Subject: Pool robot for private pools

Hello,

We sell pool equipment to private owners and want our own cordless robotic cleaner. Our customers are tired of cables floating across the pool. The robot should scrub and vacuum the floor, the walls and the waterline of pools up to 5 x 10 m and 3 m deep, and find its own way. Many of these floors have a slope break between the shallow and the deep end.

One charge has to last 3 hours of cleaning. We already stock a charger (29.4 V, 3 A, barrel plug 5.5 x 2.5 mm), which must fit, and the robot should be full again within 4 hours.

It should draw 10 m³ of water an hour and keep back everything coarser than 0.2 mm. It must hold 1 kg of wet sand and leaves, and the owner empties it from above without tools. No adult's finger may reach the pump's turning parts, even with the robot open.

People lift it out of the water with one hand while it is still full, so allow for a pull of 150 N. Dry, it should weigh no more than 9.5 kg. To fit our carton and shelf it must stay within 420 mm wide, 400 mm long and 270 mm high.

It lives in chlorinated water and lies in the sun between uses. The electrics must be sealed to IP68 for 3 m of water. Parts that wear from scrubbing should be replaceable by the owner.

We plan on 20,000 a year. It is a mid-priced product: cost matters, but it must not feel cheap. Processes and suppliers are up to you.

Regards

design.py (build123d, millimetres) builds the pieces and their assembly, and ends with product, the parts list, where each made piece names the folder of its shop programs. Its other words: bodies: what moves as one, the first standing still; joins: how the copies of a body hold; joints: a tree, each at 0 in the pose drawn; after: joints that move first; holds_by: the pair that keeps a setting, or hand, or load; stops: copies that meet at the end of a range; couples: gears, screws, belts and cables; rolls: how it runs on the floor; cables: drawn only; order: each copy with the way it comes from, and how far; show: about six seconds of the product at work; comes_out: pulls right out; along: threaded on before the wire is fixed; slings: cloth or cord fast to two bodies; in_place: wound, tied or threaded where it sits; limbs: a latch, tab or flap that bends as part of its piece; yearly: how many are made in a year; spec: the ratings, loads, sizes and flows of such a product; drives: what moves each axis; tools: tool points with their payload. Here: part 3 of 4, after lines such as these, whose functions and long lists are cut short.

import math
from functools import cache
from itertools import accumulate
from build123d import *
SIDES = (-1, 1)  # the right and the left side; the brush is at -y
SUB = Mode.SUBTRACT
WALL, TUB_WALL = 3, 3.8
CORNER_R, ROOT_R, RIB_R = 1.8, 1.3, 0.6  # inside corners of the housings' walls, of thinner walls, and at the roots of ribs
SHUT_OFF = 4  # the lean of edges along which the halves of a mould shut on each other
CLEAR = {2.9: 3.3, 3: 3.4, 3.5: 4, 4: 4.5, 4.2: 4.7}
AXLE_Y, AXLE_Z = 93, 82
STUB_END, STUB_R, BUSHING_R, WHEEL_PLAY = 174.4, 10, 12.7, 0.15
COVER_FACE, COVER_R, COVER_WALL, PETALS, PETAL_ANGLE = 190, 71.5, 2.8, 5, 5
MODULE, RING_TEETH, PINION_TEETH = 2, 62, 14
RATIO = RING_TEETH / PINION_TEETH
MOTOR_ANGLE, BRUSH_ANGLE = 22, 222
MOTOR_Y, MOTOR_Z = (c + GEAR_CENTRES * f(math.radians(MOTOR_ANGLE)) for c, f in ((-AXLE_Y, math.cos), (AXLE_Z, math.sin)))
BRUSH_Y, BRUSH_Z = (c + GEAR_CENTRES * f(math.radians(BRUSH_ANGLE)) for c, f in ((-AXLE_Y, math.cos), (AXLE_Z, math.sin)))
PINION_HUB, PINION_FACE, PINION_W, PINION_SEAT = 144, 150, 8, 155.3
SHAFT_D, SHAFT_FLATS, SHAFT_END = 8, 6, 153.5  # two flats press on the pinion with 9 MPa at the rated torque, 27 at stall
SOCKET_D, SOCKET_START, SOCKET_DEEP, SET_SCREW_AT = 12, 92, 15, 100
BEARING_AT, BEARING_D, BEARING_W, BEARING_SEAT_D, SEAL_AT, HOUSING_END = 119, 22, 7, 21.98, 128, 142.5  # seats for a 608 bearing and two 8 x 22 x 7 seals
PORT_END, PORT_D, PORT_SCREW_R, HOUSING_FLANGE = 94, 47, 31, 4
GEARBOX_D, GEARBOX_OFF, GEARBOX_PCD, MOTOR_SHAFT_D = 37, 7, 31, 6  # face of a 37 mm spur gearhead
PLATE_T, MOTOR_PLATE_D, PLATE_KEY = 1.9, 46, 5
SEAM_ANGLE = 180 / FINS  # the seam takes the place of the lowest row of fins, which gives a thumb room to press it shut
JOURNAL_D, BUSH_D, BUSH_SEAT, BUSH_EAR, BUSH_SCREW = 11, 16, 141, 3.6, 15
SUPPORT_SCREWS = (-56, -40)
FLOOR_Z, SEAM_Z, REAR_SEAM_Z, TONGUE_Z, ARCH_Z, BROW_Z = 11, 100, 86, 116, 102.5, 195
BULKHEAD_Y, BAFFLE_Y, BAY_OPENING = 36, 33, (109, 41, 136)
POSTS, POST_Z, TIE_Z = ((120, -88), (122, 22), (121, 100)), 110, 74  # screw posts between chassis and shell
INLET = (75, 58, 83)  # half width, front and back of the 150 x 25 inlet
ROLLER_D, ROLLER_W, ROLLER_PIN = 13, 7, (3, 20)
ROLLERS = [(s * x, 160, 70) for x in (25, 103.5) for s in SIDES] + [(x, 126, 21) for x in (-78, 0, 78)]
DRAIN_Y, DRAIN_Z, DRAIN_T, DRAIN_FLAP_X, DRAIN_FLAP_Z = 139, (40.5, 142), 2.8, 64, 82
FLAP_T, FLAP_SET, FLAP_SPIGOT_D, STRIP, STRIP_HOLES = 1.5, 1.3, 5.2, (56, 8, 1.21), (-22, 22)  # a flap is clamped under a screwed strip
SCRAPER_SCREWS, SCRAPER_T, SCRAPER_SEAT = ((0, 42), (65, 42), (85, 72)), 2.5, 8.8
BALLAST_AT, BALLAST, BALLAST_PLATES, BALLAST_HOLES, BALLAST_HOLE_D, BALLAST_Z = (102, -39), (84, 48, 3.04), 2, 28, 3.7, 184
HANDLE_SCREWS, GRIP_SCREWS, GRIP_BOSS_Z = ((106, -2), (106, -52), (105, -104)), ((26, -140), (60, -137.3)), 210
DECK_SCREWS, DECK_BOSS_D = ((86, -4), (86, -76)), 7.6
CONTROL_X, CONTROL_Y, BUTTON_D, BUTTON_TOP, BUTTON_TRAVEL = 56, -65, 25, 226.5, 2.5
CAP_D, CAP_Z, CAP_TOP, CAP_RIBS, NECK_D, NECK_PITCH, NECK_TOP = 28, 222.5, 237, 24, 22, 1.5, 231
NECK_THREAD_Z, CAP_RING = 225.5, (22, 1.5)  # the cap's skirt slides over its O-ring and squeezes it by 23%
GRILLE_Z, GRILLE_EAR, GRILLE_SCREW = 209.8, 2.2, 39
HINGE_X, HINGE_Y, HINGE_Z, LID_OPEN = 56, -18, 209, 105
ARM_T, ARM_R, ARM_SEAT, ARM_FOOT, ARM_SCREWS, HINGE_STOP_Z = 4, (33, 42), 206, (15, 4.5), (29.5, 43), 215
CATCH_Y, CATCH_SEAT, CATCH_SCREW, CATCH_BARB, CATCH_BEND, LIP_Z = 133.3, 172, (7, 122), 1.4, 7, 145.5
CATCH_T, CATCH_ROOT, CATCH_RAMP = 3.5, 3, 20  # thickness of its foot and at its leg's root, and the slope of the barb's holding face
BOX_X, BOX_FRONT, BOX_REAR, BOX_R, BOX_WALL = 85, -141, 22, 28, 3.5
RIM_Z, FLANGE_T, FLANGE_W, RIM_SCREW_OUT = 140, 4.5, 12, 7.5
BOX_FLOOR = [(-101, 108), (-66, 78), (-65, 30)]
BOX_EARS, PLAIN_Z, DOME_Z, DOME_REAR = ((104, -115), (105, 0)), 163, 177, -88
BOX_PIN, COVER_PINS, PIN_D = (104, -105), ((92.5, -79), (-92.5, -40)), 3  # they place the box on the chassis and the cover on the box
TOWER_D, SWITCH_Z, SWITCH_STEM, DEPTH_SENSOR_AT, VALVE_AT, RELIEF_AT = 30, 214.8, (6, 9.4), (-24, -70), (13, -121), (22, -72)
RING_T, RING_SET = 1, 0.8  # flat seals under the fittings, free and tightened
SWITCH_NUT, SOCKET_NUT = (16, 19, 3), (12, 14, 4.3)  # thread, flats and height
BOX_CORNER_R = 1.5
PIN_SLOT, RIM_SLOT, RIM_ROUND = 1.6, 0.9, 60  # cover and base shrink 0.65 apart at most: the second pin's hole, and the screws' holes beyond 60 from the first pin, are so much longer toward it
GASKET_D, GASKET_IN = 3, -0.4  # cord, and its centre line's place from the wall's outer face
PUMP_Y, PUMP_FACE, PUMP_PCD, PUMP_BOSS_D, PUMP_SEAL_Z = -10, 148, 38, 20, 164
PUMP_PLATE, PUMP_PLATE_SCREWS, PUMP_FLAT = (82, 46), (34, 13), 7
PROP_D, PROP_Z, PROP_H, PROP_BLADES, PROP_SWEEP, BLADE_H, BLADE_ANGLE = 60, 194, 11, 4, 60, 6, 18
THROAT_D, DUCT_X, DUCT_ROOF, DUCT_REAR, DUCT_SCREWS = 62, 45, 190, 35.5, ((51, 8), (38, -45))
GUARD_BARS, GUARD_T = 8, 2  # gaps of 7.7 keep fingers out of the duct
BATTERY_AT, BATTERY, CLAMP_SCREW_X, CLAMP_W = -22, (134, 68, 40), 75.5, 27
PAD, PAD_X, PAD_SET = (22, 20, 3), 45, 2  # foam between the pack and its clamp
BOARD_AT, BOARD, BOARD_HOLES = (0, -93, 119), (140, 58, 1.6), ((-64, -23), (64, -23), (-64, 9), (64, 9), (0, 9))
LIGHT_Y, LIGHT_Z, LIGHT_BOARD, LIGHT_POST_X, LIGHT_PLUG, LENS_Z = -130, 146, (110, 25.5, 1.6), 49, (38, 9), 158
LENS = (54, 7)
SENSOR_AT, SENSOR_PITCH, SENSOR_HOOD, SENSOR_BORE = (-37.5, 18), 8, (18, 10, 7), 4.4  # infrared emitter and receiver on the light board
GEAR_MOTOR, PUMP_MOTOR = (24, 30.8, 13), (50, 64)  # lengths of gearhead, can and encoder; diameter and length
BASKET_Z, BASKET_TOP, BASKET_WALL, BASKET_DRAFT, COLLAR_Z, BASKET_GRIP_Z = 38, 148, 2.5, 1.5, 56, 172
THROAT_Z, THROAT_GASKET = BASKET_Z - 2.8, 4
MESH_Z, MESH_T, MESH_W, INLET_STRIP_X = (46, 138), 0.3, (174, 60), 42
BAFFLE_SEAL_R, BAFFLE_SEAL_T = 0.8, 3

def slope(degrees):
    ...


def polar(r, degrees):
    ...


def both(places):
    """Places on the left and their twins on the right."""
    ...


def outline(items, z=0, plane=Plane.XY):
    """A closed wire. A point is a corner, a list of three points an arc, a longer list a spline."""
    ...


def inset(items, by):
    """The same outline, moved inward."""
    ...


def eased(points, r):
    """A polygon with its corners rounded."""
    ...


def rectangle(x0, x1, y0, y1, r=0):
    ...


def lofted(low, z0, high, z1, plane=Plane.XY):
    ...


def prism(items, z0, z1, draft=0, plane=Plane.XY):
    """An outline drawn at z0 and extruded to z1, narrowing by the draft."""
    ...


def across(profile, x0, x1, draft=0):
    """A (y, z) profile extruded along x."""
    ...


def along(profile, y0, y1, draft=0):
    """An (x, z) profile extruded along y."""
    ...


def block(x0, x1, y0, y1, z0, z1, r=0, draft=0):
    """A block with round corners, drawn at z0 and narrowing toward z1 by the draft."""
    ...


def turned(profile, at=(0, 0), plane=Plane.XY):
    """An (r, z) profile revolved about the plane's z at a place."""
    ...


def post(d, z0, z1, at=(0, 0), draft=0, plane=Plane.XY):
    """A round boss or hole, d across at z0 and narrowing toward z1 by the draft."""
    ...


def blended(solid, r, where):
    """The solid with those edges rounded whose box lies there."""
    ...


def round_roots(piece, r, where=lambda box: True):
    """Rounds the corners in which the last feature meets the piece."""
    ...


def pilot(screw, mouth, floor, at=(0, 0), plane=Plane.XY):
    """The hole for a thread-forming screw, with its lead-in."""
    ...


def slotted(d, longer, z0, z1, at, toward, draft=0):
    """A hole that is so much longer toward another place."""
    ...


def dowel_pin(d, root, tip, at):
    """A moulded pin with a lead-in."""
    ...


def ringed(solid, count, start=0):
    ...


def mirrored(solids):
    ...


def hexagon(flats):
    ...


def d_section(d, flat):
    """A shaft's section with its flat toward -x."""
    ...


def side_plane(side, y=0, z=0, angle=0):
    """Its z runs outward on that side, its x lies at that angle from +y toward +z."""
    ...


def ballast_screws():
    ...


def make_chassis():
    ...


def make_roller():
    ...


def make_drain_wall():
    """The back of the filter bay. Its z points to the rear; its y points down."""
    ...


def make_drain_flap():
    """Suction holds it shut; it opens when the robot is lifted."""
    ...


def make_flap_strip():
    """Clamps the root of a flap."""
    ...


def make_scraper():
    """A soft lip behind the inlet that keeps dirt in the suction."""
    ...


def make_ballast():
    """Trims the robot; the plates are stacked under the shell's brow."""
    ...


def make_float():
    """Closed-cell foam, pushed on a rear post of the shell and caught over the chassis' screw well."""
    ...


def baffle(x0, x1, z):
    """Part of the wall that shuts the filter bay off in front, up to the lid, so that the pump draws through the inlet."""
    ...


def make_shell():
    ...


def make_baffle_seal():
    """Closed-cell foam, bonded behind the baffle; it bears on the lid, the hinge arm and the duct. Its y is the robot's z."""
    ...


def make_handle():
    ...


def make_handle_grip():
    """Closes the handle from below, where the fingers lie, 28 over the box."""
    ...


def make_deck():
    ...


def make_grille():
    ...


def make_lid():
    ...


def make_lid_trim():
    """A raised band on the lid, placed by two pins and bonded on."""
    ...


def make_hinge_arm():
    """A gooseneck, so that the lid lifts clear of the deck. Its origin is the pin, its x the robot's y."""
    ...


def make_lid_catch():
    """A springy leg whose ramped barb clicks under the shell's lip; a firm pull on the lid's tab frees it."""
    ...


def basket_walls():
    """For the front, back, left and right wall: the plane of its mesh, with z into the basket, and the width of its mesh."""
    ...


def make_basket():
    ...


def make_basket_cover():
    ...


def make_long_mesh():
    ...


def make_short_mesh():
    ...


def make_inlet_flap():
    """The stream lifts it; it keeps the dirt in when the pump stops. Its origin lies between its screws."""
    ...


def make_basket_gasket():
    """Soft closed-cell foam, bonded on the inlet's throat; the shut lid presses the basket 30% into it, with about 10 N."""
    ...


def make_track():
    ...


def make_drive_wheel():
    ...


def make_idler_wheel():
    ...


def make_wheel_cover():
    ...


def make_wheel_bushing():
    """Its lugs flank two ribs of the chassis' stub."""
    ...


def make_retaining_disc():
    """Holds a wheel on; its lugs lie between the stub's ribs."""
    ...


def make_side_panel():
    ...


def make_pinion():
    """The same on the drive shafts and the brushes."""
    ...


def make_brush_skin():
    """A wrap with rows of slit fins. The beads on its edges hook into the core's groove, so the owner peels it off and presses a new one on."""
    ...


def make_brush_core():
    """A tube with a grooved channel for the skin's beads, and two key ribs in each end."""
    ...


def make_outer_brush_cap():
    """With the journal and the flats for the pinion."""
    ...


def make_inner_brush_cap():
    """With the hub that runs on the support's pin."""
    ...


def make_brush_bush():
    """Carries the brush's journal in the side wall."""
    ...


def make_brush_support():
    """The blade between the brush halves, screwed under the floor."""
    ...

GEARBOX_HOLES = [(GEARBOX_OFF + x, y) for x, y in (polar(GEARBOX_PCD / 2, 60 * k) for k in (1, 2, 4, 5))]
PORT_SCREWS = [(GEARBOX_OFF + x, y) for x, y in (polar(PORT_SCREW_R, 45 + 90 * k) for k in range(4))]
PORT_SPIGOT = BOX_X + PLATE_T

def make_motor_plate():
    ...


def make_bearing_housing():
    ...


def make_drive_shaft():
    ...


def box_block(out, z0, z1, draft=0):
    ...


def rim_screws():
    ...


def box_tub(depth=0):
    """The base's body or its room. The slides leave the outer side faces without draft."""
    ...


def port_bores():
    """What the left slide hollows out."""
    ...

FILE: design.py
@cache
def make_box_base():
    under, plane = RIM_Z - FLANGE_T, side_plane(1, MOTOR_Y, MOTOR_Z)
    deep, shallow = BOX_FLOOR[2][1] + BOX_WALL, BOX_FLOOR[0][1] + BOX_WALL
    within = box_tub(BOX_WALL / 2)
    with BuildPart() as base:
        add(blended(box_tub(), BOX_CORNER_R, lambda box: box.size.X > BOX_X and BOX_FLOOR[2][1] + 1 < box.min.Z < under and box.min.Y > BOX_FRONT + BOX_R))
        add(box_block(FLANGE_W, RIM_Z, under, 1))
        round_roots(base, BOX_CORNER_R, lambda box: box.max.Z < RIM_Z - 1)
        add([block(0, x + math.copysign(5.5, x), y - 5.5, y + 5.5, RIM_Z, under, 5, 1) for x, y in both(BOX_EARS)] + [block(0, BOX_PIN[0] + 5.5, BOX_EARS[0][1] - 5.5, BOX_PIN[1] + 5.5, RIM_Z, under, 5, 1)])
        add(mirrored([post(PORT_D + 8.4, PORT_END, BOX_X - 8, (GEARBOX_OFF, 0), -0.6, plane)]))
        add(mirrored([post(7.6, PORT_END, BOX_X - 8, at, -0.6, plane) for at in PORT_SCREWS]))
        add(blended(box_tub(BOX_WALL), BOX_CORNER_R, lambda box: box.max.Z < shallow + 1), mode=SUB)
        add(box_block(GASKET_IN + 2.1, RIM_Z - 2.25, RIM_Z + 1) - box_block(GASKET_IN - 2.1 + 0.3, RIM_Z - 3, RIM_Z + 2), mode=SUB)
        board = [((BOARD_AT[0] + x, BOARD_AT[1] + y), BOARD_AT[2]) for x, y in BOARD_HOLES]
        clamp = [(at, deep + 8) for at in both([(CLAMP_SCREW_X, BATTERY_AT)])]
        add([post(6.2, z, 30, at, -0.6) & within for at, z in board + clamp])
        cradle = [block(x - 1, x + 1, BATTERY_AT + s * (BATTERY[1] / 2 + 0.6), BATTERY_AT + s * 48, deep + 22, 30, draft=-0.6) for x in (-45, 45) for s in SIDES]
        stands = mirrored([block(LIGHT_POST_X - 1.1, LIGHT_POST_X + 1.1, LIGHT_Y - 4.5, LIGHT_Y + 6.1, LIGHT_Z + 22, shallow - 1, draft=-0.55)])
        add([rib & within for rib in cradle] + stands)
        add(block(-60, 60, LIGHT_Y - 0.05, LIGHT_Y + LIGHT_BOARD[2] + 0.05, LIGHT_Z + 4, LIGHT_Z + 23, draft=-0.55), mode=SUB)
        add([pilot(2.9, z, z - 8 if z < shallow or y < BOX_FLOOR[0][0] else z - 18, (x, y)) for (x, y), z in board + clamp], mode=SUB)
        add([post(4, under - 1, RIM_Z + 1, at) for at in rim_screws()] + [post(CLEAR[4.2], under - 1, RIM_Z + 1, at) for at in both(BOX_EARS)], mode=SUB)
        x, y, r = *BOX_PIN, PIN_D / 2 + 0.05
        add([block(x - r, x + r, y - r - 0.6, y + r + 0.6, under - 0.1, RIM_Z + 1, r - 0.1, -0.55), post(2 * r, under - 0.1, RIM_Z + 1, COVER_PINS[0], -0.55),
             slotted(2 * r, PIN_SLOT, under - 0.1, RIM_Z + 1, *COVER_PINS[::-1], -0.55)], mode=SUB)
        add(mirrored(port_bores()), mode=SUB)
    return base.part


@cache
def make_box_gasket():
    """A ring of eight-sided cord, squeezed by a quarter."""
    r, z = GASKET_D / 2 - 0.1, RIM_Z - 2.25
    ring = lambda out, at: outline(rectangle(-BOX_X - out, BOX_X + out, BOX_FRONT - out, BOX_REAR + out, BOX_R + out), z + at)
    steps = ((0.6, 0), (r, 0.8), (r, GASKET_D - 0.8), (0.6, GASKET_D))
    with BuildPart() as gasket:
        add(Solid.make_loft([ring(GASKET_IN + 0.15 + w, at) for w, at in steps], True))
        add(Solid.make_loft([ring(GASKET_IN + 0.15 - w, at) for w, at in steps], True), mode=SUB)
    return gasket.part


FITTINGS = {  # its place on the cover's outer face; thread, flats and height of its nut; pitch and length of its thread; the nut's name
    "Switch": ((-CONTROL_X, CONTROL_Y, SWITCH_Z - RING_SET), SWITCH_NUT, 1, 16, "Switch nut"),
    "Charging socket": ((CONTROL_X, CONTROL_Y, NECK_TOP), SOCKET_NUT, 1, 14, "Socket nut"),
    "Depth sensor": ((*DEPTH_SENSOR_AT, PLAIN_Z), (10, 13, 3), 1, 13, "Depth sensor nut"),
    "Test valve": ((*VALVE_AT, DOME_Z), (8, 11, 2.5), 0.75, 7, "Test valve nut"),
    "Relief valve": ((*RELIEF_AT, PLAIN_Z), (10, 13, 3), 1, 9, "Relief valve nut"),
}


def cover_body(depth=0):
    """The box cover's raised parts, or the room in them."""
    low = RIM_Z - depth
    profile = inset([(-160, 120), (40, 120), (40, PLAIN_Z), (DOME_REAR + 2, PLAIN_Z), (DOME_REAR, DOME_Z), (-160, DOME_Z)], depth)
    body = (box_block(-depth, low, 200, 1) & across(profile, -120, 120)).solid()
    if depth < 2:
        body = body.fillet(4 - depth, [e for e in body.edges() if e.bounding_box().min.Z > DOME_Z - depth - 0.1 and e.bounding_box().min.Y < DOME_REAR - 5])
    else:
        body = blended(body, BOX_CORNER_R, lambda box: box.min.Z > RIM_Z and (box.size.X < BOX_X or box.min.Y > DOME_REAR + 2 or box.min.Z > PLAIN_Z))
    r, neck, land = (d / 2 - depth * 0.8 for d in (TOWER_D, NECK_D - 0.3, CAP_RING[0] + 0.4))
    z, top, bevel = PLAIN_Z - 8, SWITCH_Z - RING_SET - depth, 2.5 - depth * 0.2
    switch = [(0, z), (r + 0.6, z), (r, top - bevel), (r - bevel, top), (0, top)]
    seat = [(land, CAP_Z - 0.1 - depth), (land - 0.03, NECK_THREAD_Z - 0.8 - depth), (neck, NECK_THREAD_Z - 0.2 - depth)]  # for the cap's O-ring
    socket = [(0, z), (r + 0.6, z), (r, SWITCH_Z - depth), (r - 2, SWITCH_Z - depth), (r - 2.1, CAP_Z - 0.1 - depth), *seat, (neck - 0.06, NECK_TOP - depth), (0, NECK_TOP - depth)]
    return body.fuse(turned(switch, (-CONTROL_X, CONTROL_Y)), turned(socket, (CONTROL_X, CONTROL_Y)))


PUMP_SEAL_TOP = PUMP_SEAL_Z + 2 * BEARING_W + 0.4


def seal_pocket():
    """For two seals, one on the other."""
    r = BEARING_D / 2
    return turned([(0, PUMP_FACE), (6, PUMP_FACE), (6, PUMP_SEAL_Z), (r - 0.12, PUMP_SEAL_Z), (r + 0.005, PUMP_SEAL_TOP - 0.5), (r + 0.4, PUMP_SEAL_TOP), (0, PUMP_SEAL_TOP)], (0, PUMP_Y))


def nut_trap(nut, x, face, d):
    """A boss under a tower's top, and the pocket in it that keeps the nut from turning."""
    _, flats, high = nut
    seat = face - BOX_WALL
    return post(d, seat - high, seat + 0.5, (x, CONTROL_Y)), prism(hexagon(flats + 0.3), seat, seat - high - 6, -0.55).moved(Pos(x, CONTROL_Y))

def lens():
    """Over the light bar, with a raised rim."""
    (long, high), plane = LENS, Plane.XZ.shift_origin((0, 0, LENS_Z))
    slot = lambda less: rectangle(less - long / 2, long / 2 - less, less - high / 2, high / 2 - less, high / 2 - less - 0.05)
    return lofted(slot(0), -BOX_FRONT - 1, slot(0.4), 0.9 - BOX_FRONT, plane) - lofted(slot(1.7), 0.2 - BOX_FRONT, slot(1.2), 1 - BOX_FRONT, plane)


PUMP_SCREWS = [(a * PUMP_PLATE_SCREWS[0], b * PUMP_PLATE_SCREWS[1]) for a in SIDES for b in SIDES]


@cache
def make_box_cover():
    """Smoked, so that the light bar shows; its dye passes the wall sensor's infrared."""
    seat, roof = PUMP_FACE + PLATE_T, PLAIN_Z - BOX_WALL / 2
    with BuildPart() as cover:
        add([box_block(FLANGE_W, RIM_Z, RIM_Z + 2.8, 1), box_block(FLANGE_W - 0.05, RIM_Z + 2.8, RIM_Z + FLANGE_T - 0.5, 35)])
        add(cover_body())
        round_roots(cover, BOX_CORNER_R, lambda box: box.min.Z > RIM_Z + 1)
        fillet([e for e in cover.edges().filter_by_position(Axis.Z, PLAIN_Z - 0.1, PLAIN_Z + 0.1) if e.is_closed or e.center().Y < CONTROL_Y], BOX_CORNER_R)  # the feet of towers and dome
        add(cover_body(BOX_WALL), mode=SUB)
        add([lens(), *[dowel_pin(PIN_D, RIM_Z + 0.5, RIM_Z - 4, at) for at in COVER_PINS]])
        add([post(29, roof, PUMP_SEAL_TOP, (0, PUMP_Y), 1), turned([(PUMP_BOSS_D / 2 + 0.05, seat + 1.2), (PUMP_BOSS_D / 2 + 0.5, seat + 0.6), (12.6, seat + 0.6), (12.8, roof), (PUMP_BOSS_D / 2 - 0.05, roof)], (0, PUMP_Y))])
        round_roots(cover, ROOT_R)
        add([post(7.6, seat, roof, (x, PUMP_Y + y), -0.6) for x, y in PUMP_SCREWS] + [post(6.6, PLAIN_Z - 10, roof, at, -0.6) for at in both(DUCT_SCREWS)])
        add([pilot(3.5, seat, PLAIN_Z - 2.5, (x, PUMP_Y + y)) for x, y in PUMP_SCREWS] + [pilot(2.9, PLAIN_Z, PLAIN_Z - 8, at) for at in both(DUCT_SCREWS)], mode=SUB)
        bosses, pockets = zip(nut_trap(SWITCH_NUT, -CONTROL_X, SWITCH_Z - RING_SET, TOWER_D - 4), nut_trap(SOCKET_NUT, CONTROL_X, NECK_TOP, 18))
        add(bosses)
        add([seal_pocket(), *pockets, *[post(nut[0] + 0.2, z - BOX_WALL - 1, z + 1, (x, y)) for (x, y, z), nut, *_ in FITTINGS.values()]], mode=SUB)
        hole = lambda at: (slotted(CLEAR[3], RIM_SLOT, RIM_Z - 1, RIM_Z + FLANGE_T, at, COVER_PINS[0]) if math.dist(at, COVER_PINS[0]) > RIM_ROUND else post(CLEAR[3], RIM_Z - 1, RIM_Z + FLANGE_T, at))
        add([hole(at) for at in rim_screws()], mode=SUB)
    return cover.part


PUMP_HOLES = [polar(PUMP_PCD / 2, 45 + 90 * k) for k in range(4)]


@cache
def make_pump_plate():
    with BuildPart() as plate:
        with BuildSketch():
            RectangleRounded(*PUMP_PLATE, 6)
            Circle(PUMP_BOSS_D / 2 + 0.15, mode=SUB)
            with Locations(PUMP_HOLES):
                Circle(CLEAR[4] / 2, mode=SUB)
            with Locations(PUMP_SCREWS):
                Circle(CLEAR[3.5] / 2, mode=SUB)
        extrude(amount=PLATE_T)
    return plate.part


def twisted_sector(r0, r1, a0, a1, z0, z1):
    """A sector that follows the blades' helix; its angles are those at the blades' lower edge."""
    rate = PROP_SWEEP / BLADE_H
    a0, a1 = (a + (z0 - PROP_Z) * rate for a in (a0, a1))
    face = Face(outline([[polar(r1, a) for a in (a0, (a0 + a1) / 2, a1)], [polar(r0, a) for a in (a1, (a0 + a1) / 2, a0)]], z0))
    return Solid.extrude_linear_with_rotation(face, (0, 0, z0), (0, 0, z1 - z0), (z1 - z0) * rate)


def blade_span():
    """The angle that a blade fills; it leaves both edges blunt."""
    low, top, end = PROP_Z - 1, PROP_Z + BLADE_H + 1, PROP_SWEEP + BLADE_ANGLE - 5.5
    behind = across([((top - 1 - low) * slope(SHUT_OFF), low), (-slope(SHUT_OFF), top), (PROP_D, top), (PROP_D, low)], 0, 2 * PROP_D)  # the upper edge leans
    return (prism([(0, 0), *[polar(PROP_D, a) for a in (5.5, 37, end + 15)]], low, top) - behind.rotate(Axis.Z, end)).solid()


PUMP_SHAFT_END = PROP_Z + 8


@cache
def make_propeller():
    """Pitch 36: it turns clockwise seen from above, and moves 10 cubic metres an hour at about 2,500 rpm."""
    top, edge = PROP_Z + PROP_H, PROP_Z + BLADE_H
    with BuildPart() as propeller:
        add(turned([(0, PROP_Z), (7.3, PROP_Z), (7.1, top), (6.4, top + 2.5), (0, top + 2.5)]))
        blade = twisted_sector(6.5, PROP_D / 2, 0, BLADE_ANGLE, PROP_Z, edge) & blade_span()
        root = twisted_sector(6, 9, BLADE_ANGLE / 2, BLADE_ANGLE / 2 + 90, PROP_Z, edge) & blade_span() & post(15, PROP_Z, edge, draft=-1)  # under the blade the hub's draft runs the other way
        add(ringed(blade.solid(), PROP_BLADES) + ringed(root.solid(), PROP_BLADES))
        add([prism(d_section(SHAFT_D + 0.06, PUMP_FLAT + 0.06), PROP_Z - 1, PUMP_SHAFT_END), post(CLEAR[3], PROP_Z, top + 3), post(8, top, top + 3), post(9, PROP_Z, PROP_Z + 0.8, draft=60)], mode=SUB)
    return propeller.part


def duct_body(depth=0):
    """A hood that is open toward the filter bay, and the throat round the propeller."""
    x, r = DUCT_X - depth, THROAT_D / 2 + (2.5 - depth)
    plan = [(x, DUCT_REAR + 3 * depth), [(x, PUMP_Y), (0, PUMP_Y - x), (-x, PUMP_Y)], (-x, DUCT_REAR + 3 * depth)]
    hood = prism(plan, PLAIN_Z - depth, DUCT_ROOF + 2.5 - depth, 1)
    if depth > ROOT_R:
        hood = blended(hood, ROOT_R, lambda box: box.min.Z > PLAIN_Z and box.min.Y < DUCT_REAR)
    bell = [(r + 1.2, DUCT_ROOF - 1), (r + 0.8, DUCT_ROOF + 1 + (2.5 - depth) * 0.8), (r + 0.2, DUCT_ROOF + 3.5 + (2.5 - depth) * 0.4)] if depth else [(r + 0.3, DUCT_ROOF - 1)]
    return hood.fuse(turned([(0, DUCT_ROOF - 1), *bell, (r, GRILLE_Z - 0.3 + depth), (0, GRILLE_Z - 0.3 + depth)], (0, PUMP_Y)))


def duct_mouth(reach=DUCT_REAR):
    """The room over the duct's floor, in which the guard's bars stand."""
    return block(1.8 - DUCT_X, DUCT_X - 1.8, BOX_REAR + 0.2, reach, PLAIN_Z - 0.7, DUCT_ROOF + 1.3, draft=-0.7)


@cache
def make_pump_duct():
    with BuildPart() as duct:
        add(blended(duct_body(), ROOT_R, lambda box: box.max.Z < PROP_Z and THROAT_D < box.size.X < THROAT_D + 10))
        add([post(9, PLAIN_Z, PLAIN_Z + 2.5, at) for at in both(DUCT_SCREWS)] + [post(9, PLAIN_Z, PLAIN_Z + 2.5, (0.92 * x, PUMP_Y + 0.92 * (y - PUMP_Y))) for x, y in both(DUCT_SCREWS)])
        add(baffle(0.5 - DUCT_X, DUCT_X - 0.5, DUCT_ROOF + 1.5).moved(Pos(0, -0.55)))
        round_roots(duct, ROOT_R, lambda box: box.size.X > DUCT_X and box.max.Y < BAFFLE_Y)
        add(block(-6, 6, BAFFLE_Y - 2, BAFFLE_Y + 4, 212, 220, draft=-1), mode=SUB)  # the air under the lid leaves here
        add([duct_body(2.5), *[post(CLEAR[2.9], PLAIN_Z - 1, PLAIN_Z + 3, at) for at in both(DUCT_SCREWS)]], mode=SUB)
        add(block(-DUCT_X, DUCT_X, BOX_REAR + 0.2, DUCT_REAR + 0.3, PLAIN_Z + 0.5, PLAIN_Z - 2))  # floor from the box to the bulkhead
        pitch = (2 * DUCT_X - 5 + GUARD_T) / (GUARD_BARS + 1)
        bars = [(k - (GUARD_BARS - 1) / 2) * pitch for k in range(GUARD_BARS)]
        add([along(rectangle(x - GUARD_T / 2, x + GUARD_T / 2, PLAIN_Z - 0.5, DUCT_ROOF + 1), BOX_REAR - 0.5, BOX_REAR + 9, 1) & duct_mouth() for x in bars])
    return duct.part


@cache
def make_battery_clamp():
    """A strap over the pack; its origin is on the box's floor."""
    x, high = BATTERY[0] / 2 + 0.3, BATTERY[2] + PAD_SET
    half = [(x + 0.7, 8), (CLAMP_SCREW_X + 4, 8), (CLAMP_SCREW_X + 4, 10.5), (x + 3.1, 10.5), (x + 2.5, high + 2.5)]
    profile = [(x, high), *half, *[(-a, b) for a, b in half[::-1]], (-x, high)]
    with BuildPart() as clamp:
        add(along(profile, -15, 15) & block(-90, 90, -CLAMP_W / 2, CLAMP_W / 2, 8, high + 3, draft=SHUT_OFF))
        add([post(CLEAR[2.9], 7, 11, at) for at in both([(CLAMP_SCREW_X, 0)])], mode=SUB)
    return clamp.part


@cache
def make_battery_pad():
    with BuildPart() as pad:
        with BuildSketch():
            RectangleRounded(*PAD[:2], 2)
        extrude(amount=PAD[2])
    return pad.part


@cache
def make_button_cap():
    r, face, stem, end = BUTTON_D / 2, SWITCH_Z + 4.8, SWITCH_STEM[0] / 2, SWITCH_Z + SWITCH_STEM[1]
    with BuildPart() as cap:
        add(turned([(0, BUTTON_TOP), (r - 3, BUTTON_TOP - 0.3), [(r - 2, BUTTON_TOP - 0.5), (r - 0.6, BUTTON_TOP - 1.4), (r - 0.1, BUTTON_TOP - 3)], (r, face), (r - 1.8, face), (r - 2.2, BUTTON_TOP - 3),
                    (stem + 2.1, end - 0.1), (stem + 2, face), (stem + 0.5, face), (stem + 0.08, face + 0.5), (stem + 0.03, end), (0, end)]))  # its socket takes the switch's stem
        with BuildSketch(Plane.XY.offset(BUTTON_TOP - 0.7)):  # the sunk power sign
            Circle(6.6)
            Circle(5.2, mode=SUB)
            with Locations((0, 6)):
                Rectangle(5, 6, mode=SUB)
            with Locations((0, 3.6)):
                Rectangle(1.4, 8)
        extrude(amount=1, mode=SUB)
    return cap.part


@cache
def make_charging_cap():
    """It seats on the neck and keeps the sealed socket's contacts dry; the tether swivels under the stud's head."""
    r, neck, skirt = CAP_D / 2, NECK_D / 2, CAP_RING[0] / 2 + 1.35
    with BuildPart() as cap:
        add(turned([(skirt + 0.4, CAP_Z), (r, CAP_Z), (r - 0.05, NECK_THREAD_Z), (r - 0.5, NECK_THREAD_Z + 0.6), (r - 0.7, CAP_TOP - 2.5), (r - 2.2, CAP_TOP - 0.4), (2.7, CAP_TOP), (2.7, CAP_TOP + 1.5), (3.5, CAP_TOP + 1.5), (3.4, CAP_TOP + 2.9), (1.2, CAP_TOP + 2.9), (1.1, CAP_TOP - 0.5),
                    (0, CAP_TOP - 0.5), (0, CAP_TOP - 2.6), (neck - 2.2, CAP_TOP - 2.9), (neck - 1.4, NECK_TOP), (neck + 0.02, NECK_TOP), (neck + 0.08, NECK_THREAD_Z), (skirt - 0.02, NECK_THREAD_Z - 0.3), (skirt + 0.01, CAP_Z + 0.5)]))
        add(ringed(post(2, CAP_Z, CAP_TOP - 3.5, (r - 0.5, 0), 0.8), CAP_RIBS))
    return cap.part


@cache
def make_cap_tether():
    """A soft loop from the cap's stud to the tower, toward the front."""
    top, low, t, reach = CAP_TOP + 0.05, CAP_Z - 2.4, 1.2, 17
    middle, r = (top + t + low) / 2, (top + t - low) / 2
    loop = [(0, top + t), [(-reach, top + t), (-reach - r, middle), (-reach, low)], (-13, low), (-13, low + t), [(-reach, low + t), (-reach - r + t, middle), (-reach, top)], (0, top)]
    with BuildPart() as tether:
        add([across(loop, -2.2, 2.2), post(10, top, top + t), post(30.5, low, low + t)])
        add([post(5.7, top - 1, top + 3), post(TOWER_D - 5, low - 1, low + 3)], mode=SUB)
    return tether.part


@cache
def make_main_board():
    with BuildPart() as board:
        with BuildSketch():
            RectangleRounded(*BOARD[:2], 3)
            with Locations(BOARD_HOLES):
                Circle(1.6, mode=SUB)
        extrude(amount=BOARD[2])
    return board.part


def light_board_outline():
    """Its origin is the middle of its lower edge; two notches straddle the posts."""
    x, high, _ = LIGHT_BOARD
    half = [(LIGHT_POST_X - 1.6, 0), (LIGHT_POST_X - 1.6, 4), (LIGHT_POST_X + 1.6, 4), (LIGHT_POST_X + 1.6, 0), (x / 2, 0), (x / 2, high + 1.3)]
    return eased([*half, *[(-a, b) for a, b in half[::-1]]], 0.8)


@cache
def make_light_board():
    with BuildPart() as board:
        add(prism(light_board_outline(), 0, LIGHT_BOARD[2]))
    return board.part


def sensor_eyes():
    return [(s * SENSOR_PITCH / 2, 0) for s in SIDES]


@cache
def make_sensor_hood():
    """Black foam from the light board to the box's wall, so that no light of the emitter reaches the receiver inside the box."""
    with BuildPart() as hood:
        with BuildSketch():
            RectangleRounded(*SENSOR_HOOD[:2], 2)
            with Locations(sensor_eyes()):
                Circle(SENSOR_BORE / 2, mode=SUB)
        extrude(amount=SENSOR_HOOD[2])
    return hood.part


# ---------------------------------------------------------------- bought parts

def pan_screw(d, long, head, high, point):
    with BuildPart() as screw:
        add(turned([(0, -long), (point[0] / 2, -long), (d / 2, point[1] - long), (d / 2, 0), (head / 2, 0), [(head / 2, 0.45 * high), (0.44 * head, 0.8 * high), (0.31 * head, high)], (0, high)]))
        with BuildSketch(Plane.XY.offset(high)):
            Rectangle(d, 0.22 * d)
            Rectangle(0.22 * d, d)
        extrude(amount=-0.6 * high, mode=SUB)
    return screw.part


@cache
def tapping_screw(d, long):
    return pan_screw(d, long, 1.9 * d, 0.83 * d, (0.2 * d, 0.8 * d))


@cache
def machine_screw(d, long):
    return pan_screw(d, long, *{3: (5.6, 2.4), 4: (8, 3.1)}[d], (0.76 * d, 0.12 * d))


def with_washer(screw, d, high):
    with BuildPart() as assembly:
        add([screw.moved(Pos(0, 0, high)), post(d, 0, high)])
    return assembly.part


def ring(bore, outside, z0, z1):
    with BuildPart() as part:
        add(turned(rectangle(bore / 2, outside / 2, z0, z1)))
    return part.part


def dowel(d, long):
    with BuildPart() as pin:
        add(post(d, 0, long))
        chamfer(pin.edges().filter_by(GeomType.CIRCLE), 0.1 * d)
    return pin.part


def grooved_pin(d, long):
    with BuildPart() as pin:
        add(turned([(0, -long), (0.4 * d, -long), (d / 2, 0.3 * d - long), (d / 2, 0), [(0.875 * d, 0), (0.55 * d, 0.42 * d), (0, 0.6 * d)]]))
    return pin.part


def panel_nut(d, flats, high):
    """Its bearing face is at z = 0, and it hangs below."""
    with BuildPart() as nut:
        add(prism(hexagon(flats), 0, -high))
        add(post(d, 0, -high), mode=SUB)
    return nut.part


def o_ring(bore, cord):
    with BuildPart() as part:
        Torus((bore + cord) / 2, cord / 2)
    return part.part


def make_set_screw():
    with BuildPart() as screw:
        add(turned([(0, 0), (1.5, 0), (1.5, -2.64), (1.15, -3), (0, -3)]))
        with BuildSketch():
            RegularPolygon(0.75, 6, major_radius=False)
        extrude(amount=-1.2, mode=SUB)
    return screw.part


def make_shaft_seal():
    """8 x 22 x 7; its open side, at +z, faces the water. Each shaft has two, and the inner one's cup is packed with grease."""
    r, w = SHAFT_D / 2, BEARING_W
    section = [(0.93, 0), (1, 0.1), (1, 0.9), (0.93, 1), (0.76, 1), (0.72, 0.95), (0.72, 0.28), (0.3, 0.28), (0.25, 0.42), (0.3, 0.56), (0.41, 0.62), (0.41, 0.7), (0.3, 0.76), (0.36, 0.8), (0.36, 0.88), (0.3, 0.95), (0.23, 0.95), (0, 0.72), (0.205, 0.28), (0.22, 0)]
    with BuildPart() as seal:
        add(turned([(r + a * w, b * w) for a, b in section]))
    return seal.part


GEARBOX_THREADS = [(GEARBOX_OFF + x, y) for x, y in (polar(GEARBOX_PCD / 2, 60 * k) for k in range(6))]


def make_gear_motor():
    gears, can, encoder = GEAR_MOTOR
    r, end = GEARBOX_D / 2, -gears - can
    with BuildPart() as motor:
        add(turned([(0, 0), (r, 0), (r, -3), (r - 0.3, -3), (r - 0.3, 1 - gears), (r, 1 - gears), (r, -gears), (17.25, -gears), (17.25, end + 1.5), (15.75, end), (5, end), (5, end - 2.5),
                    (16.25, end - 2.5), (16.25, end - 4.1), (7, end - 4.1), (7, end - encoder), (0, end - encoder)], (GEARBOX_OFF, 0)))
        add([post(12, 0, 6), block(GEARBOX_OFF - 14, GEARBOX_OFF - 8, -7.5, 7.5, end - 4, end - 9.5)])  # boss, and the plug for six wires
        add([post(MOTOR_SHAFT_D + 0.06, -6, 6), *[post(3, 0, -3, at) for at in GEARBOX_THREADS]], mode=SUB)
    return motor.part


def make_gear_motor_shaft():
    r = MOTOR_SHAFT_D / 2
    with BuildPart() as shaft:
        add(turned([(0, -5.9), (r, -5.9), (r, 20.5), (r - 0.5, 21), (0, 21)]))
        add(block(0.5 - r, -r - 1, -r, r, 9, 22), mode=SUB)
    return shaft.part


def make_pump_motor():
    r, long = PUMP_MOTOR[0] / 2, PUMP_MOTOR[1]
    with BuildPart() as motor:
        add(turned([(0, -long - 3), (9, -long - 3), (9, -long), (r - 2, -long), (r, 2 - long), (r, -1), (r - 1, 0), (PUMP_BOSS_D / 2 - 0.1, 0), (PUMP_BOSS_D / 2 - 0.1, 5.5), (PUMP_BOSS_D / 2 - 0.6, 6), (0, 6)]))
        add(block(r - 2, r + 3, -5, 5, 4 - long, 12 - long, 1))  # grommet of its two leads
        add([post(SHAFT_D + 0.06, -long + 4, 6), *[post(4, 0, -8, at) for at in PUMP_HOLES]], mode=SUB)
    return motor.part


def make_pump_rotor():
    r, end = SHAFT_D / 2, PUMP_SHAFT_END - PUMP_FACE
    with BuildPart() as shaft:
        add(turned([(0, 4.1 - PUMP_MOTOR[1]), (r, 4.1 - PUMP_MOTOR[1]), (r, end - 0.7), (r - 0.7, end), (1.5, end), (1.5, end - 8), (0, end - 8)]))
        add(block(r - PUMP_FLAT, -r - 1, -r, r, PROP_Z - PUMP_FACE - 0.5, end + 1), mode=SUB)
    return shaft.part


def make_battery():
    """Fourteen 18650 cells in two layers with their protection board, in a shrink sleeve."""
    x, y, z = BATTERY
    with BuildPart() as pack:
        add(along(rectangle(-x / 2, x / 2, 0, z, 9), -y / 2, y / 2))
    return pack.part


def hex_head(fitting, high):
    return prism(hexagon(FITTINGS[fitting][1][1]), 0, high)


def make_switch():
    r, stem = SWITCH_NUT[0] / 2, SWITCH_STEM[0] / 2 + 0.1
    with BuildPart() as body:
        add([turned([(0, -30), (r - 1, -30), (r - 1, -16), (r, -16), (r, 0), (0, 0)]), hex_head("Switch", 2)])
        add(post(2 * stem, -6.1, 3), mode=SUB)
        add([block(x - 0.25, x + 0.25, -1.4, 1.4, -30, -37) for x in (-4.75, 0, 4.75)])
    return body.part


def make_switch_button():
    """At 3 m the water pushes this thin stem with 0.8 N of the 6 that work the switch."""
    r, end = SWITCH_STEM[0] / 2, SWITCH_STEM[1]
    with BuildPart() as button:
        add(turned([(0, -3.5), (r, -3.5), (r, end - 0.4), (r - 0.4, end), (0, end)]))
    return button.part


def make_charging_socket():
    """For a 5.5 x 2.5 barrel plug; its back is potted."""
    with BuildPart() as socket:
        add([post(SOCKET_NUT[0], -14, 0), hex_head("Charging socket", 2)])
        add(turned([(3.15, 3), (3.15, -8), (1.22, -8), (1.22, 0.5), (0.7, 1), (0, 1), (0, 3)]), mode=SUB)
        add([block(-1.1, 1.1, y - 0.2, y + 0.2, -14, -18.5) for y in (-4, 0, 4)])
    return socket.part


def make_depth_sensor():
    with BuildPart() as sensor:
        add([post(10, -13, 0), hex_head("Depth sensor", 5.7)])
        add(post(3, 3.5, 6), mode=SUB)
    return sensor.part


def make_test_valve():
    with BuildPart() as valve:
        add([turned([(0, -7), (4, -7), (4, 1), (4.6, 1), (4.6, 7), (3.6, 8), (0, 8)]), hex_head("Test valve", 2)])
    return valve.part


def make_relief_valve():
    """Vents the box if a cell gases; outside pressure shuts it."""
    with BuildPart() as valve:
        add([turned([(0, -9), (5, -9), (5, 1), (6, 1), (6, 5), (5, 6), (0, 6)]), hex_head("Relief valve", 3)])
    return valve.part


# ---------------------------------------------------------------- places

def on_axis(side, y, z, angle=0, out=0):
    return side_plane(side, y, z, angle).location * Pos(0, 0, out)


def from_above(places, z):
    return [Pos(x, y, z) for x, y in places]


def from_below(places, z):
    return [Location((x, y, z), (180, 0, 0)) for x, y in places]


def in_place(places, spots, z):
    return [place * Pos(x, y, z) for place in places for x, y in spots]


def shifted(places, y):
    return [(a, b + y) for a, b in places]


WHEELS = [(s, y) for y in (-AXLE_Y, AXLE_Y) for s in SIDES]
AXLES = [on_axis(s, y, AXLE_Z) for s, y in WHEELS]
PORTS = [on_axis(s, MOTOR_Y, MOTOR_Z) for s in SIDES]
BRUSH_POSE = 270
WHEEL_POSE = (BRUSH_POSE - BRUSH_ANGLE * (1 - RATIO)) % (360 / PINION_TEETH) / RATIO  # the rings mesh with the brushes' pinions
SHAFT_POSE = MOTOR_ANGLE * (1 - RATIO) + WHEEL_POSE * RATIO
SHAFTS = [on_axis(s, MOTOR_Y, MOTOR_Z, SHAFT_POSE) for s in SIDES]
BRUSHES = [on_axis(s, BRUSH_Y, BRUSH_Z, BRUSH_POSE) for s in SIDES]
BUSHES = [on_axis(s, BRUSH_Y, BRUSH_Z) for s in SIDES]
FLANKS = [on_axis(s, 0, AXLE_Z, 90 - 90 * s) for s in SIDES]
PUMP, SWITCH, SOCKET = Pos(0, PUMP_Y), Pos(-CONTROL_X, CONTROL_Y), Pos(CONTROL_X, CONTROL_Y)
BOX_DEEP = BOX_FLOOR[2][1] + BOX_WALL
HINGE_PIN = (4, 12)
FLAP_AT = (0, INLET[1] - 4, COLLAR_Z)
DRAIN_FLAPS = [Location((s * DRAIN_FLAP_X, DRAIN_Y + DRAIN_T, DRAIN_FLAP_Z), (-90, 0, 0)) for s in SIDES]
STRIPS = [place * Pos(0, 0, FLAP_SET) for place in DRAIN_FLAPS + [Pos(s * INLET_STRIP_X, *FLAP_AT[1:]) for s in SIDES]]
LIGHT = Location((0, LIGHT_Y + LIGHT_BOARD[2], LIGHT_Z), (90, 0, 0))
RINGS = [on_axis(s, -AXLE_Y, AXLE_Z, WHEEL_POSE) for s in SIDES]
RIMS = [place * Rot(0, 0, 180) for place in RINGS] + [axle * Rot(0, 0, 2 * PETAL_ANGLE) for axle in AXLES[2:]]
CAPTIVE = {  # thread, pitch (negative if it forms its own), length, and the washer's diameter and thickness
    "Motor screw": (3, 0.5, 5, 7, 0.5), "Pinion screw": (3, 0.5, 8, 7, 0.5), "Brush screw": (2.9, -1.1, 9.5, 7, 0.5), "Scraper screw": (3.5, -1.3, 13, 9, 0.8),
}


def captive_screw(name):
    d, pitch, long, *washer = CAPTIVE[name]
    return with_washer((machine_screw if pitch > 0 else tapping_screw)(d, long), *washer)


def on_seal(name):
    return Pos(FITTINGS[name][0]) * Pos(0, 0, RING_SET)


def fitting_seal(name):
    face, (d, flats, _), *_ = FITTINGS[name]
    return Pos(face) * ring(d, flats + 1, 0, RING_T)


def fitting_nut(name):
    face, nut, *_ = FITTINGS[name]
    return Pos(face) * Pos(0, 0, -BOX_WALL) * panel_nut(*nut)


if __name__ == "__main__":
    m3x8 = machine_screw(3, 8)
    assembly = Compound(children=[
        Location() * make_chassis(),  # Chassis-1
        *[Location(at, (0, 90, 0)) * make_roller() for at in ROLLERS],  # Roller
        *[Location(at, (0, 90, 0)) * Pos(0, 0, -ROLLER_PIN[1] / 2) * dowel(*ROLLER_PIN) for at in ROLLERS],  # Roller pin
        Location((0, DRAIN_Y, 0), (-90, 0, 0)) * make_drain_wall(),  # Drain wall-1
        *[place * make_drain_flap() for place in DRAIN_FLAPS],  # Drain flap
        *[place * make_flap_strip() for place in STRIPS],  # Flap strip
        *[place * tapping_screw(2.9, 9.5) for place in in_place(STRIPS, [(x, 0) for x in STRIP_HOLES], STRIP[2])],  # Flap screw
        Location() * make_scraper(),  # Scraper-1
        *[place * captive_screw("Scraper screw") for place in from_below(both(SCRAPER_SCREWS), SCRAPER_SEAT)],  # Scraper screw

        Location() * make_box_base(),  # Box base-1
        *[place * ring(3, 4, -4, 0) for place in from_above(rim_screws(), RIM_Z)],  # Insert
        Location((0, BATTERY_AT, BOX_DEEP)) * make_battery(),  # Battery-1
        Location((0, BATTERY_AT, BOX_DEEP)) * make_battery_clamp(),  # Battery clamp-1
        *[place * make_battery_pad() for place in from_below(both([(PAD_X, BATTERY_AT)]), BOX_DEEP + BATTERY[2] + PAD_SET)],  # Battery pad
        *[place * tapping_screw(2.9, 9.5) for place in from_above(both([(CLAMP_SCREW_X, BATTERY_AT)]), BOX_DEEP + 10.5)],  # Clamp screw
        Location(BOARD_AT) * make_main_board(),  # Main board-1
        *[place * tapping_screw(2.9, 8) for place in in_place([Pos(BOARD_AT)], BOARD_HOLES, BOARD[2])],  # Board screw
        LIGHT * make_light_board(),  # Light board-1
        LIGHT * Pos(*SENSOR_AT, LIGHT_BOARD[2]) * make_sensor_hood(),  # Sensor hood-1
        *[port * Pos(0, 0, BOX_X) * make_gear_motor() for port in PORTS],  # Gear motor
        *[shaft * Pos(0, 0, BOX_X) * make_gear_motor_shaft() for shaft in SHAFTS],  # Gear motor shaft
        *[port * Pos(0, 0, BOX_X) * make_motor_plate() for port in PORTS],  # Motor plate
        *[place * captive_screw("Motor screw") for place in in_place(PORTS, GEARBOX_HOLES, PORT_SPIGOT)],  # Motor screw
        *[shaft * make_drive_shaft() for shaft in SHAFTS],  # Drive shaft
        *[shaft * Location((-MOTOR_SHAFT_D / 2 - 2.5, 0, SET_SCREW_AT), (0, -90, 0)) * make_set_screw() for shaft in SHAFTS],  # Set screw
        *[port * make_bearing_housing() for port in PORTS],  # Bearing housing
        *[port * Pos(0, 0, BEARING_AT) * ring(12.6, BEARING_D, 0, BEARING_W) for port in PORTS],  # Bearing outer ring
        *[port * Pos(0, 0, BEARING_AT) * ring(SHAFT_D, 12.5, 0, BEARING_W) for port in PORTS],  # Bearing inner ring
        *[port * Pos(0, 0, SEAL_AT + k * BEARING_W) * make_shaft_seal() for k in range(2) for port in PORTS],  # Drive seal
        *[port * Pos(GEARBOX_OFF, 0, PORT_END - 1.6) * o_ring(PORT_D - 1, 2) for port in PORTS],  # Housing O-ring
        *[place * tapping_screw(3.5, 13) for place in in_place(PORTS, PORT_SCREWS, PORT_END + HOUSING_FLANGE)],  # Housing screw
        Location() * make_box_gasket(),  # Box gasket-1
        Location() * make_box_cover(),  # Box cover-1
        *[place * m3x8 for place in from_above(rim_screws(), RIM_Z + FLANGE_T - 0.5)],  # Rim screw
        PUMP * Pos(0, 0, PUMP_FACE) * make_pump_motor(),  # Pump motor-1
        PUMP * Pos(0, 0, PUMP_FACE) * make_pump_rotor(),  # Pump rotor-1
        PUMP * Pos(0, 0, PUMP_FACE) * make_pump_plate(),  # Pump plate-1
        *[place * machine_screw(4, 8) for place in in_place([PUMP], PUMP_HOLES, PUMP_FACE + PLATE_T)],  # Pump motor screw
        *[place * tapping_screw(3.5, 9.5) for place in from_below(shifted(PUMP_SCREWS, PUMP_Y), PUMP_FACE)],  # Pump plate screw
        *[PUMP * Pos(0, 0, PUMP_SEAL_Z + k * BEARING_W) * make_shaft_seal() for k in range(2)],  # Pump seal
        PUMP * make_propeller(),  # Propeller-1
        PUMP * Pos(0, 0, PROP_Z + PROP_H) * m3x8,  # Propeller screw-1
        Location() * make_pump_duct(),  # Pump duct-1
        *[place * tapping_screw(2.9, 9.5) for place in from_above(both(DUCT_SCREWS), PLAIN_Z + 2.5)],  # Duct screw
        on_seal("Switch") * make_switch(),  # Switch-1
        on_seal("Switch") * make_switch_button(),  # Switch button-1
        fitting_seal("Switch"),  # Switch seal-1
        fitting_nut("Switch"),  # Switch nut-1
        SWITCH * make_button_cap(),  # Button cap-1
        on_seal("Charging socket") * make_charging_socket(),  # Charging socket-1
        fitting_seal("Charging socket"),  # Charging socket seal-1
        fitting_nut("Charging socket"),  # Socket nut-1
        SOCKET * Pos(0, 0, CAP_Z + 1.2) * o_ring(*CAP_RING),  # Cap O-ring-1
        SOCKET * make_charging_cap(),  # Charging cap-1
        SOCKET * make_cap_tether(),  # Cap tether-1
        on_seal("Depth sensor") * make_depth_sensor(),  # Depth sensor-1
        fitting_seal("Depth sensor"),  # Depth sensor seal-1
        fitting_nut("Depth sensor"),  # Depth sensor nut-1
        on_seal("Test valve") * make_test_valve(),  # Test valve-1
        fitting_seal("Test valve"),  # Test valve seal-1
        fitting_nut("Test valve"),  # Test valve nut-1
        on_seal("Relief valve") * make_relief_valve(),  # Relief valve-1
        fitting_seal("Relief valve"),  # Relief valve seal-1
        fitting_nut("Relief valve"),  # Relief valve nut-1
        *[place * tapping_screw(4.2, 16) for place in from_above(both(BOX_EARS), RIM_Z)],  # Box screw

        Location() * make_basket(),  # Basket-1
        *[plane.location * make_long_mesh() for plane, _ in basket_walls()[:2]],  # Long mesh
        *[plane.location * make_short_mesh() for plane, _ in basket_walls()[2:]],  # Short mesh
        Location(FLAP_AT) * make_inlet_flap(),  # Inlet flap-1
        Location((0, (INLET[1] + INLET[2]) / 2, THROAT_Z)) * make_basket_gasket(),  # Basket gasket-1
        Location() * make_basket_cover(),  # Basket cover-1

        Location() * make_shell(),  # Shell-1
        *[place * make_float() for place in from_above(both(POSTS[2:]), 0)],  # Float
        *[place * Rot(0, 0, 90) * make_ballast() for k in range(BALLAST_PLATES) for place in from_below(both([BALLAST_AT]), BALLAST_Z - k * BALLAST[2])],  # Ballast
        *[place * tapping_screw(2.9, 13) for place in from_below(ballast_screws(), BALLAST_Z - BALLAST_PLATES * BALLAST[2])],  # Ballast screw
        *[Plane((0, BAFFLE_Y + 2 + BAFFLE_SEAL_T * (s > 0), 0), (s, 0, 0), (0, -s, 0)).location * make_baffle_seal() for s in SIDES],  # Baffle seal
        Location() * make_handle(),  # Handle-1
        Location() * make_handle_grip(),  # Handle grip-1
        *[place * tapping_screw(2.9, 8) for place in from_below(both(GRIP_SCREWS), GRIP_BOSS_Z - 1.8)],  # Grip screw
        *[place * tapping_screw(4.2, 16) for place in from_below(both(HANDLE_SCREWS), BROW_Z - WALL)],  # Handle screw
        Location() * make_deck(),  # Deck-1
        PUMP * make_grille(),  # Grille-1
        *[place * tapping_screw(2.9, 8) for place in from_below(both([(GRILLE_SCREW, PUMP_Y)]), GRILLE_Z)],  # Grille screw

        *[place * tapping_screw(3.5, 13) for place in from_below(both(DECK_SCREWS), BROW_Z - WALL)],  # Deck screw
        Location() * make_lid(),  # Lid-1
        Location() * make_lid_trim(),  # Lid trim-1
        *[on_axis(1, HINGE_Y, HINGE_Z, 0, s * HINGE_X) * make_hinge_arm() for s in SIDES],  # Hinge arm
        *[on_axis(s, HINGE_Y, HINGE_Z, 0, HINGE_X + HINGE_PIN[1] / 2) * grooved_pin(*HINGE_PIN) for s in SIDES],  # Hinge pin
        *[place * tapping_screw(2.9, 13) for place in from_below(both([(HINGE_X, y) for y in ARM_SCREWS]), ARM_SEAT - ARM_FOOT[1])],  # Arm screw
        Location() * make_lid_catch(),  # Lid catch-1
        *[place * tapping_screw(2.9, 9.5) for place in from_below(both([CATCH_SCREW]), CATCH_SEAT - CATCH_T)],  # Catch screw
        *[place * tapping_screw(4.2, 16) for place in from_below(both(POSTS), POST_Z - WALL)],  # Shell screw

        Location() * make_brush_support(),  # Brush support-1
        *[place * tapping_screw(3.5, 13) for place in from_below([(0, y) for y in SUPPORT_SCREWS], FLOOR_Z - WALL)],  # Support screw
        *[brush * make_brush_core() for brush in BRUSHES],  # Brush core
        *[brush * Rot(0, 0, -SEAM_ANGLE) * make_brush_skin() for brush in BRUSHES],  # Brush skin
        *[brush * make_inner_brush_cap() for brush in BRUSHES],  # Inner brush cap
        *[brush * make_outer_brush_cap() for brush in BRUSHES],  # Outer brush cap
        *[bush * make_brush_bush() for bush in BUSHES],  # Brush bush
        *[place * tapping_screw(2.9, 9.5) for place in in_place(BUSHES, both([(BUSH_SCREW, 0)]), BUSH_SEAT + BUSH_EAR)],  # Bush screw
        *[place * make_pinion() for place in SHAFTS + BRUSHES],  # Pinion
        *[shaft * Pos(0, 0, PINION_SEAT) * captive_screw("Pinion screw") for shaft in SHAFTS],  # Pinion screw
        *[brush * Pos(0, 0, PINION_SEAT) * captive_screw("Brush screw") for brush in BRUSHES],  # Brush screw

        *[axle * make_wheel_bushing() for axle in AXLES],  # Wheel bushing
        *[place * make_drive_wheel() for place in RINGS],  # Drive wheel
        *[rim * make_idler_wheel() for rim in RIMS[2:]],  # Idler wheel
        *[axle * make_retaining_disc() for axle in AXLES],  # Retaining disc
        *[axle * Pos(0, 0, STUB_END + 3) * tapping_screw(4.2, 16) for axle in AXLES],  # Axle screw
        *[flank * make_track() for flank in FLANKS],  # Track
        *[flank * make_side_panel() for flank in FLANKS],  # Side panel
        *[rim * make_wheel_cover() for rim in RIMS],  # Wheel cover
    ])


# ---------------------------------------------------------------- product

BLACK, GREY, LIGHT_GREY, BLUE, NATURAL = "#1c1c1d plastic", "#7c7c7c plastic", "#b2b2b2 plastic", "#0090dd plastic", "#e6e4dc plastic"
UP, DOWN, BACKWARD, FORWARD, CROSS = [0, 0, 1], [0, 0, -1], [0, 1, 0], [0, -1, 0], [1, 0, 0]
HANDS = {1: "right", 2: "left"}
MADE = {
    ("ASA", BLACK): ("Chassis", "Shell", "Deck", "Side panel", "Button cap", "Handle grip", "Idler wheel"),
    ("ASA", LIGHT_GREY): ("Lid", "Wheel cover"),
    ("ASA", BLUE): ("Lid trim", "Grille"),
    ("PC-ABS", BLUE): ("Handle",),
    ("PC-ABS", BLACK): ("Box base",),
    ("PC", "#17181a smoked translucent plastic"): ("Box cover",),
    ("PC", "clear"): ("Inner brush cap", "Outer brush cap", "Charging cap"),
    ("ABS", BLACK): ("Pump duct", "Drain wall", "Brush core", "Battery clamp"),
    ("acetal (POM)", BLACK): ("Roller", "Lid catch", "Brush bush", "Brush support", "Drive wheel"),
    ("acetal (POM)", NATURAL): ("Pinion",),
    ("HDPE", NATURAL): ("Wheel bushing",),
    ("PBT-GF30", BLACK): ("Bearing housing", "Propeller", "Hinge arm", "Retaining disc"),
    ("PP", LIGHT_GREY): ("Basket", "Basket cover"),
    ("TPU", GREY): ("Track", "Scraper"),
    ("TPU", "clear"): ("Cap tether",),
    ("TPE", "black rubber"): ("Brush skin",),
    ("silicone", GREY): ("Drain flap", "Inlet flap", "Box gasket"),
    ("foam", "black foam"): ("Float", "Basket gasket", "Battery pad", "Baffle seal", "Sensor hood"),
    ("fabric", "white fabric"): ("Long mesh", "Short mesh"),
    ("stainless steel 304", "stainless steel"): ("Motor plate", "Pump plate", "Ballast", "Flap strip"),
    ("stainless steel 316", "stainless steel"): ("Drive shaft",),
    ("FR4", "green"): ("Main board", "Light board"),
}
STAINLESS = {
    "TAPPING 2.9x8": ("Board screw", "Grille screw", "Grip screw"),
    "TAPPING 2.9x9.5": ("Clamp screw", "Duct screw", "Catch screw", "Bush screw", "Flap screw"),
    "TAPPING 2.9x13": ("Arm screw", "Ballast screw"),
    "TAPPING 3.5x9.5": ("Pump plate screw",),
    "TAPPING 3.5x13": ("Housing screw", "Deck screw", "Support screw"),
    "TAPPING 4.2x16": ("Box screw", "Handle screw", "Shell screw", "Axle screw"),
    "ISO7045 M3x8": ("Rim screw", "Propeller screw"), "ISO7045 M4x8": ("Pump motor screw",),
    "ISO4026 M3x3": ("Set screw",),
    "ISO2338 %gx%g" % ROLLER_PIN: ("Roller pin",), "grooved pin %g x %g, round head, stainless, ISO 8746" % HINGE_PIN: ("Hinge pin",),
}
GEAR_MOTOR_NAME = "DC spur gear motor with Hall encoder, 24 V 10 W, 120 rpm, 0.35 N m, 37 mm gearhead"
PUMP_MOTOR_NAME = "DC motor 50 mm, 24 V 40 W, 2800 rpm, 0.12 N m, two ball bearings, stainless shaft, thermal cut-out"
SWITCH_NAME = "panel push button 16 mm, latching, 6 N, 5 A at 30 V DC, with a 6 mm stem in two O-rings, sealed to IP68"
SEAL = {"bought": "rotary shaft seal 8 x 22 x 7, type AS with dust lip, nbr, stainless spring", "material": "rubber", "finish": "black rubber", "grams": 5.1}


def thread(d, pitch, start, end, male=False):
    return {"male": male, "d": d, "pitch": pitch, "from": list(start), "to": list(end)}


PIECES = {name: {"folder": name.lower().replace(" ", "_"), "material": material, "finish": finish} for (material, finish), names in MADE.items() for name in names}
PIECES["Box cover"]["threads"] = [thread(NECK_D, NECK_PITCH, (CONTROL_X, CONTROL_Y, NECK_THREAD_Z), (CONTROL_X, CONTROL_Y, NECK_TOP), True)]
PIECES["Charging cap"]["threads"] = [thread(NECK_D, NECK_PITCH, (0, 0, NECK_THREAD_Z), (0, 0, NECK_TOP))]
PIECES |= {name: {"bought": size, "material": "stainless steel 316", "finish": "stainless steel"} for size, names in STAINLESS.items() for name in names}
PIECES |= {
    "Insert": {"bought": "INSERT M3x4"},
    "Bearing outer ring": {"bought": "BEARING 608"},
    "Bearing inner ring": {"bought": "BEARING 608"},
    "Housing O-ring": {"bought": "ORING %gx2" % (PORT_D - 1), "material": "rubber EPDM"},
    "Cap O-ring": {"bought": "ORING %gx%g" % CAP_RING, "material": "rubber EPDM"},
    "Drive seal": SEAL,
    "Pump seal": SEAL,
    "Gear motor": {"bought": GEAR_MOTOR_NAME, "material": "steel", "finish": "zinc steel", "grams": 170, "threads": [thread(3, 0.5, (*at, 0), (*at, -3)) for at in GEARBOX_THREADS]},
    "Gear motor shaft": {"bought": GEAR_MOTOR_NAME, "material": "steel", "finish": "steel", "grams": 7},
    "Pump motor": {"bought": PUMP_MOTOR_NAME, "material": "steel", "finish": "zinc steel", "grams": 530, "threads": [thread(4, 0.7, (*at, 0), (*at, -8)) for at in PUMP_HOLES]},
    "Pump rotor": {"bought": PUMP_MOTOR_NAME, "material": "stainless steel 316", "finish": "stainless steel", "grams": 44, "threads": [thread(3, 0.5, (0, 0, PUMP_SHAFT_END - PUMP_FACE), (0, 0, PUMP_SHAFT_END - PUMP_FACE - 8))]},
    "Battery": {"bought": "lithium-ion battery pack 7S2P, 25.2 V 6.4 Ah, with protection board and thermistor", "material": "lithium-ion cells", "finish": "#2a62b8 plastic", "grams": 790},
    "Switch": {"bought": SWITCH_NAME, "material": "stainless steel 304", "finish": "stainless steel", "grams": 20},
    "Switch button": {"bought": SWITCH_NAME, "material": "stainless steel 304", "finish": "stainless steel", "grams": 2.9},
    "Charging socket": {"bought": "DC barrel socket, panel 5.5 x 2.5, M12, 36 V 5 A, potted, sealed to IP68 without plug or cap", "material": "pa6, glass-filled", "finish": "black plastic", "grams": 3},
    "Depth sensor": {"bought": "water pressure sensor 0 to 2 bar, 3.3 V, I2C, in a 10 mm bulkhead", "material": "stainless steel 316", "finish": "stainless steel", "grams": 12},
    "Test valve": {"bought": "tyre-type air valve with cap, 8 mm", "material": "brass", "finish": "black plastic", "grams": 7},
    "Relief valve": {"bought": "pressure relief valve, opens outward at 0.7 bar, in a 10 mm bulkhead, sealed to IP68", "material": "pa6, glass-filled", "finish": "black plastic", "grams": 2},
}


def bought_nut(d, flats, high, pitch):
    return {"bought": f"panel nut M{d} x {pitch}, {flats} across flats", "material": "brass", "finish": "nickel", "threads": [thread(d, pitch, (0, 0, 0), (0, 0, -high))]}


for fitting, (_, nut_size, thread_pitch, thread_length, nut_name) in FITTINGS.items():
    PIECES[fitting]["threads"] = [thread(nut_size[0], thread_pitch, (0, 0, 0), (0, 0, -thread_length), True)]
    PIECES[nut_name] = bought_nut(*nut_size, thread_pitch)
    PIECES[f"{fitting} seal"] = {"bought": f"flat sealing ring {nut_size[0]} x {nut_size[1] + 1} x {RING_T}, EPDM", "material": "rubber EPDM", "finish": "black rubber"}
for screw_name, (screw_d, thread_pitch, screw_length, _, washer_t) in CAPTIVE.items():
    kind = f"M{screw_d} x {screw_length}, ISO 10644" if thread_pitch > 0 else f"ST{screw_d} x {screw_length}, tapping, ISO 10510"
    PIECES[screw_name] = {"bought": f"cross-recessed pan head screw with captive washer, {kind}", "material": "stainless steel 316", "finish": "stainless steel",
                          "threads": [thread(screw_d, thread_pitch, (0, 0, 0), (0, 0, washer_t - screw_length), True)]}
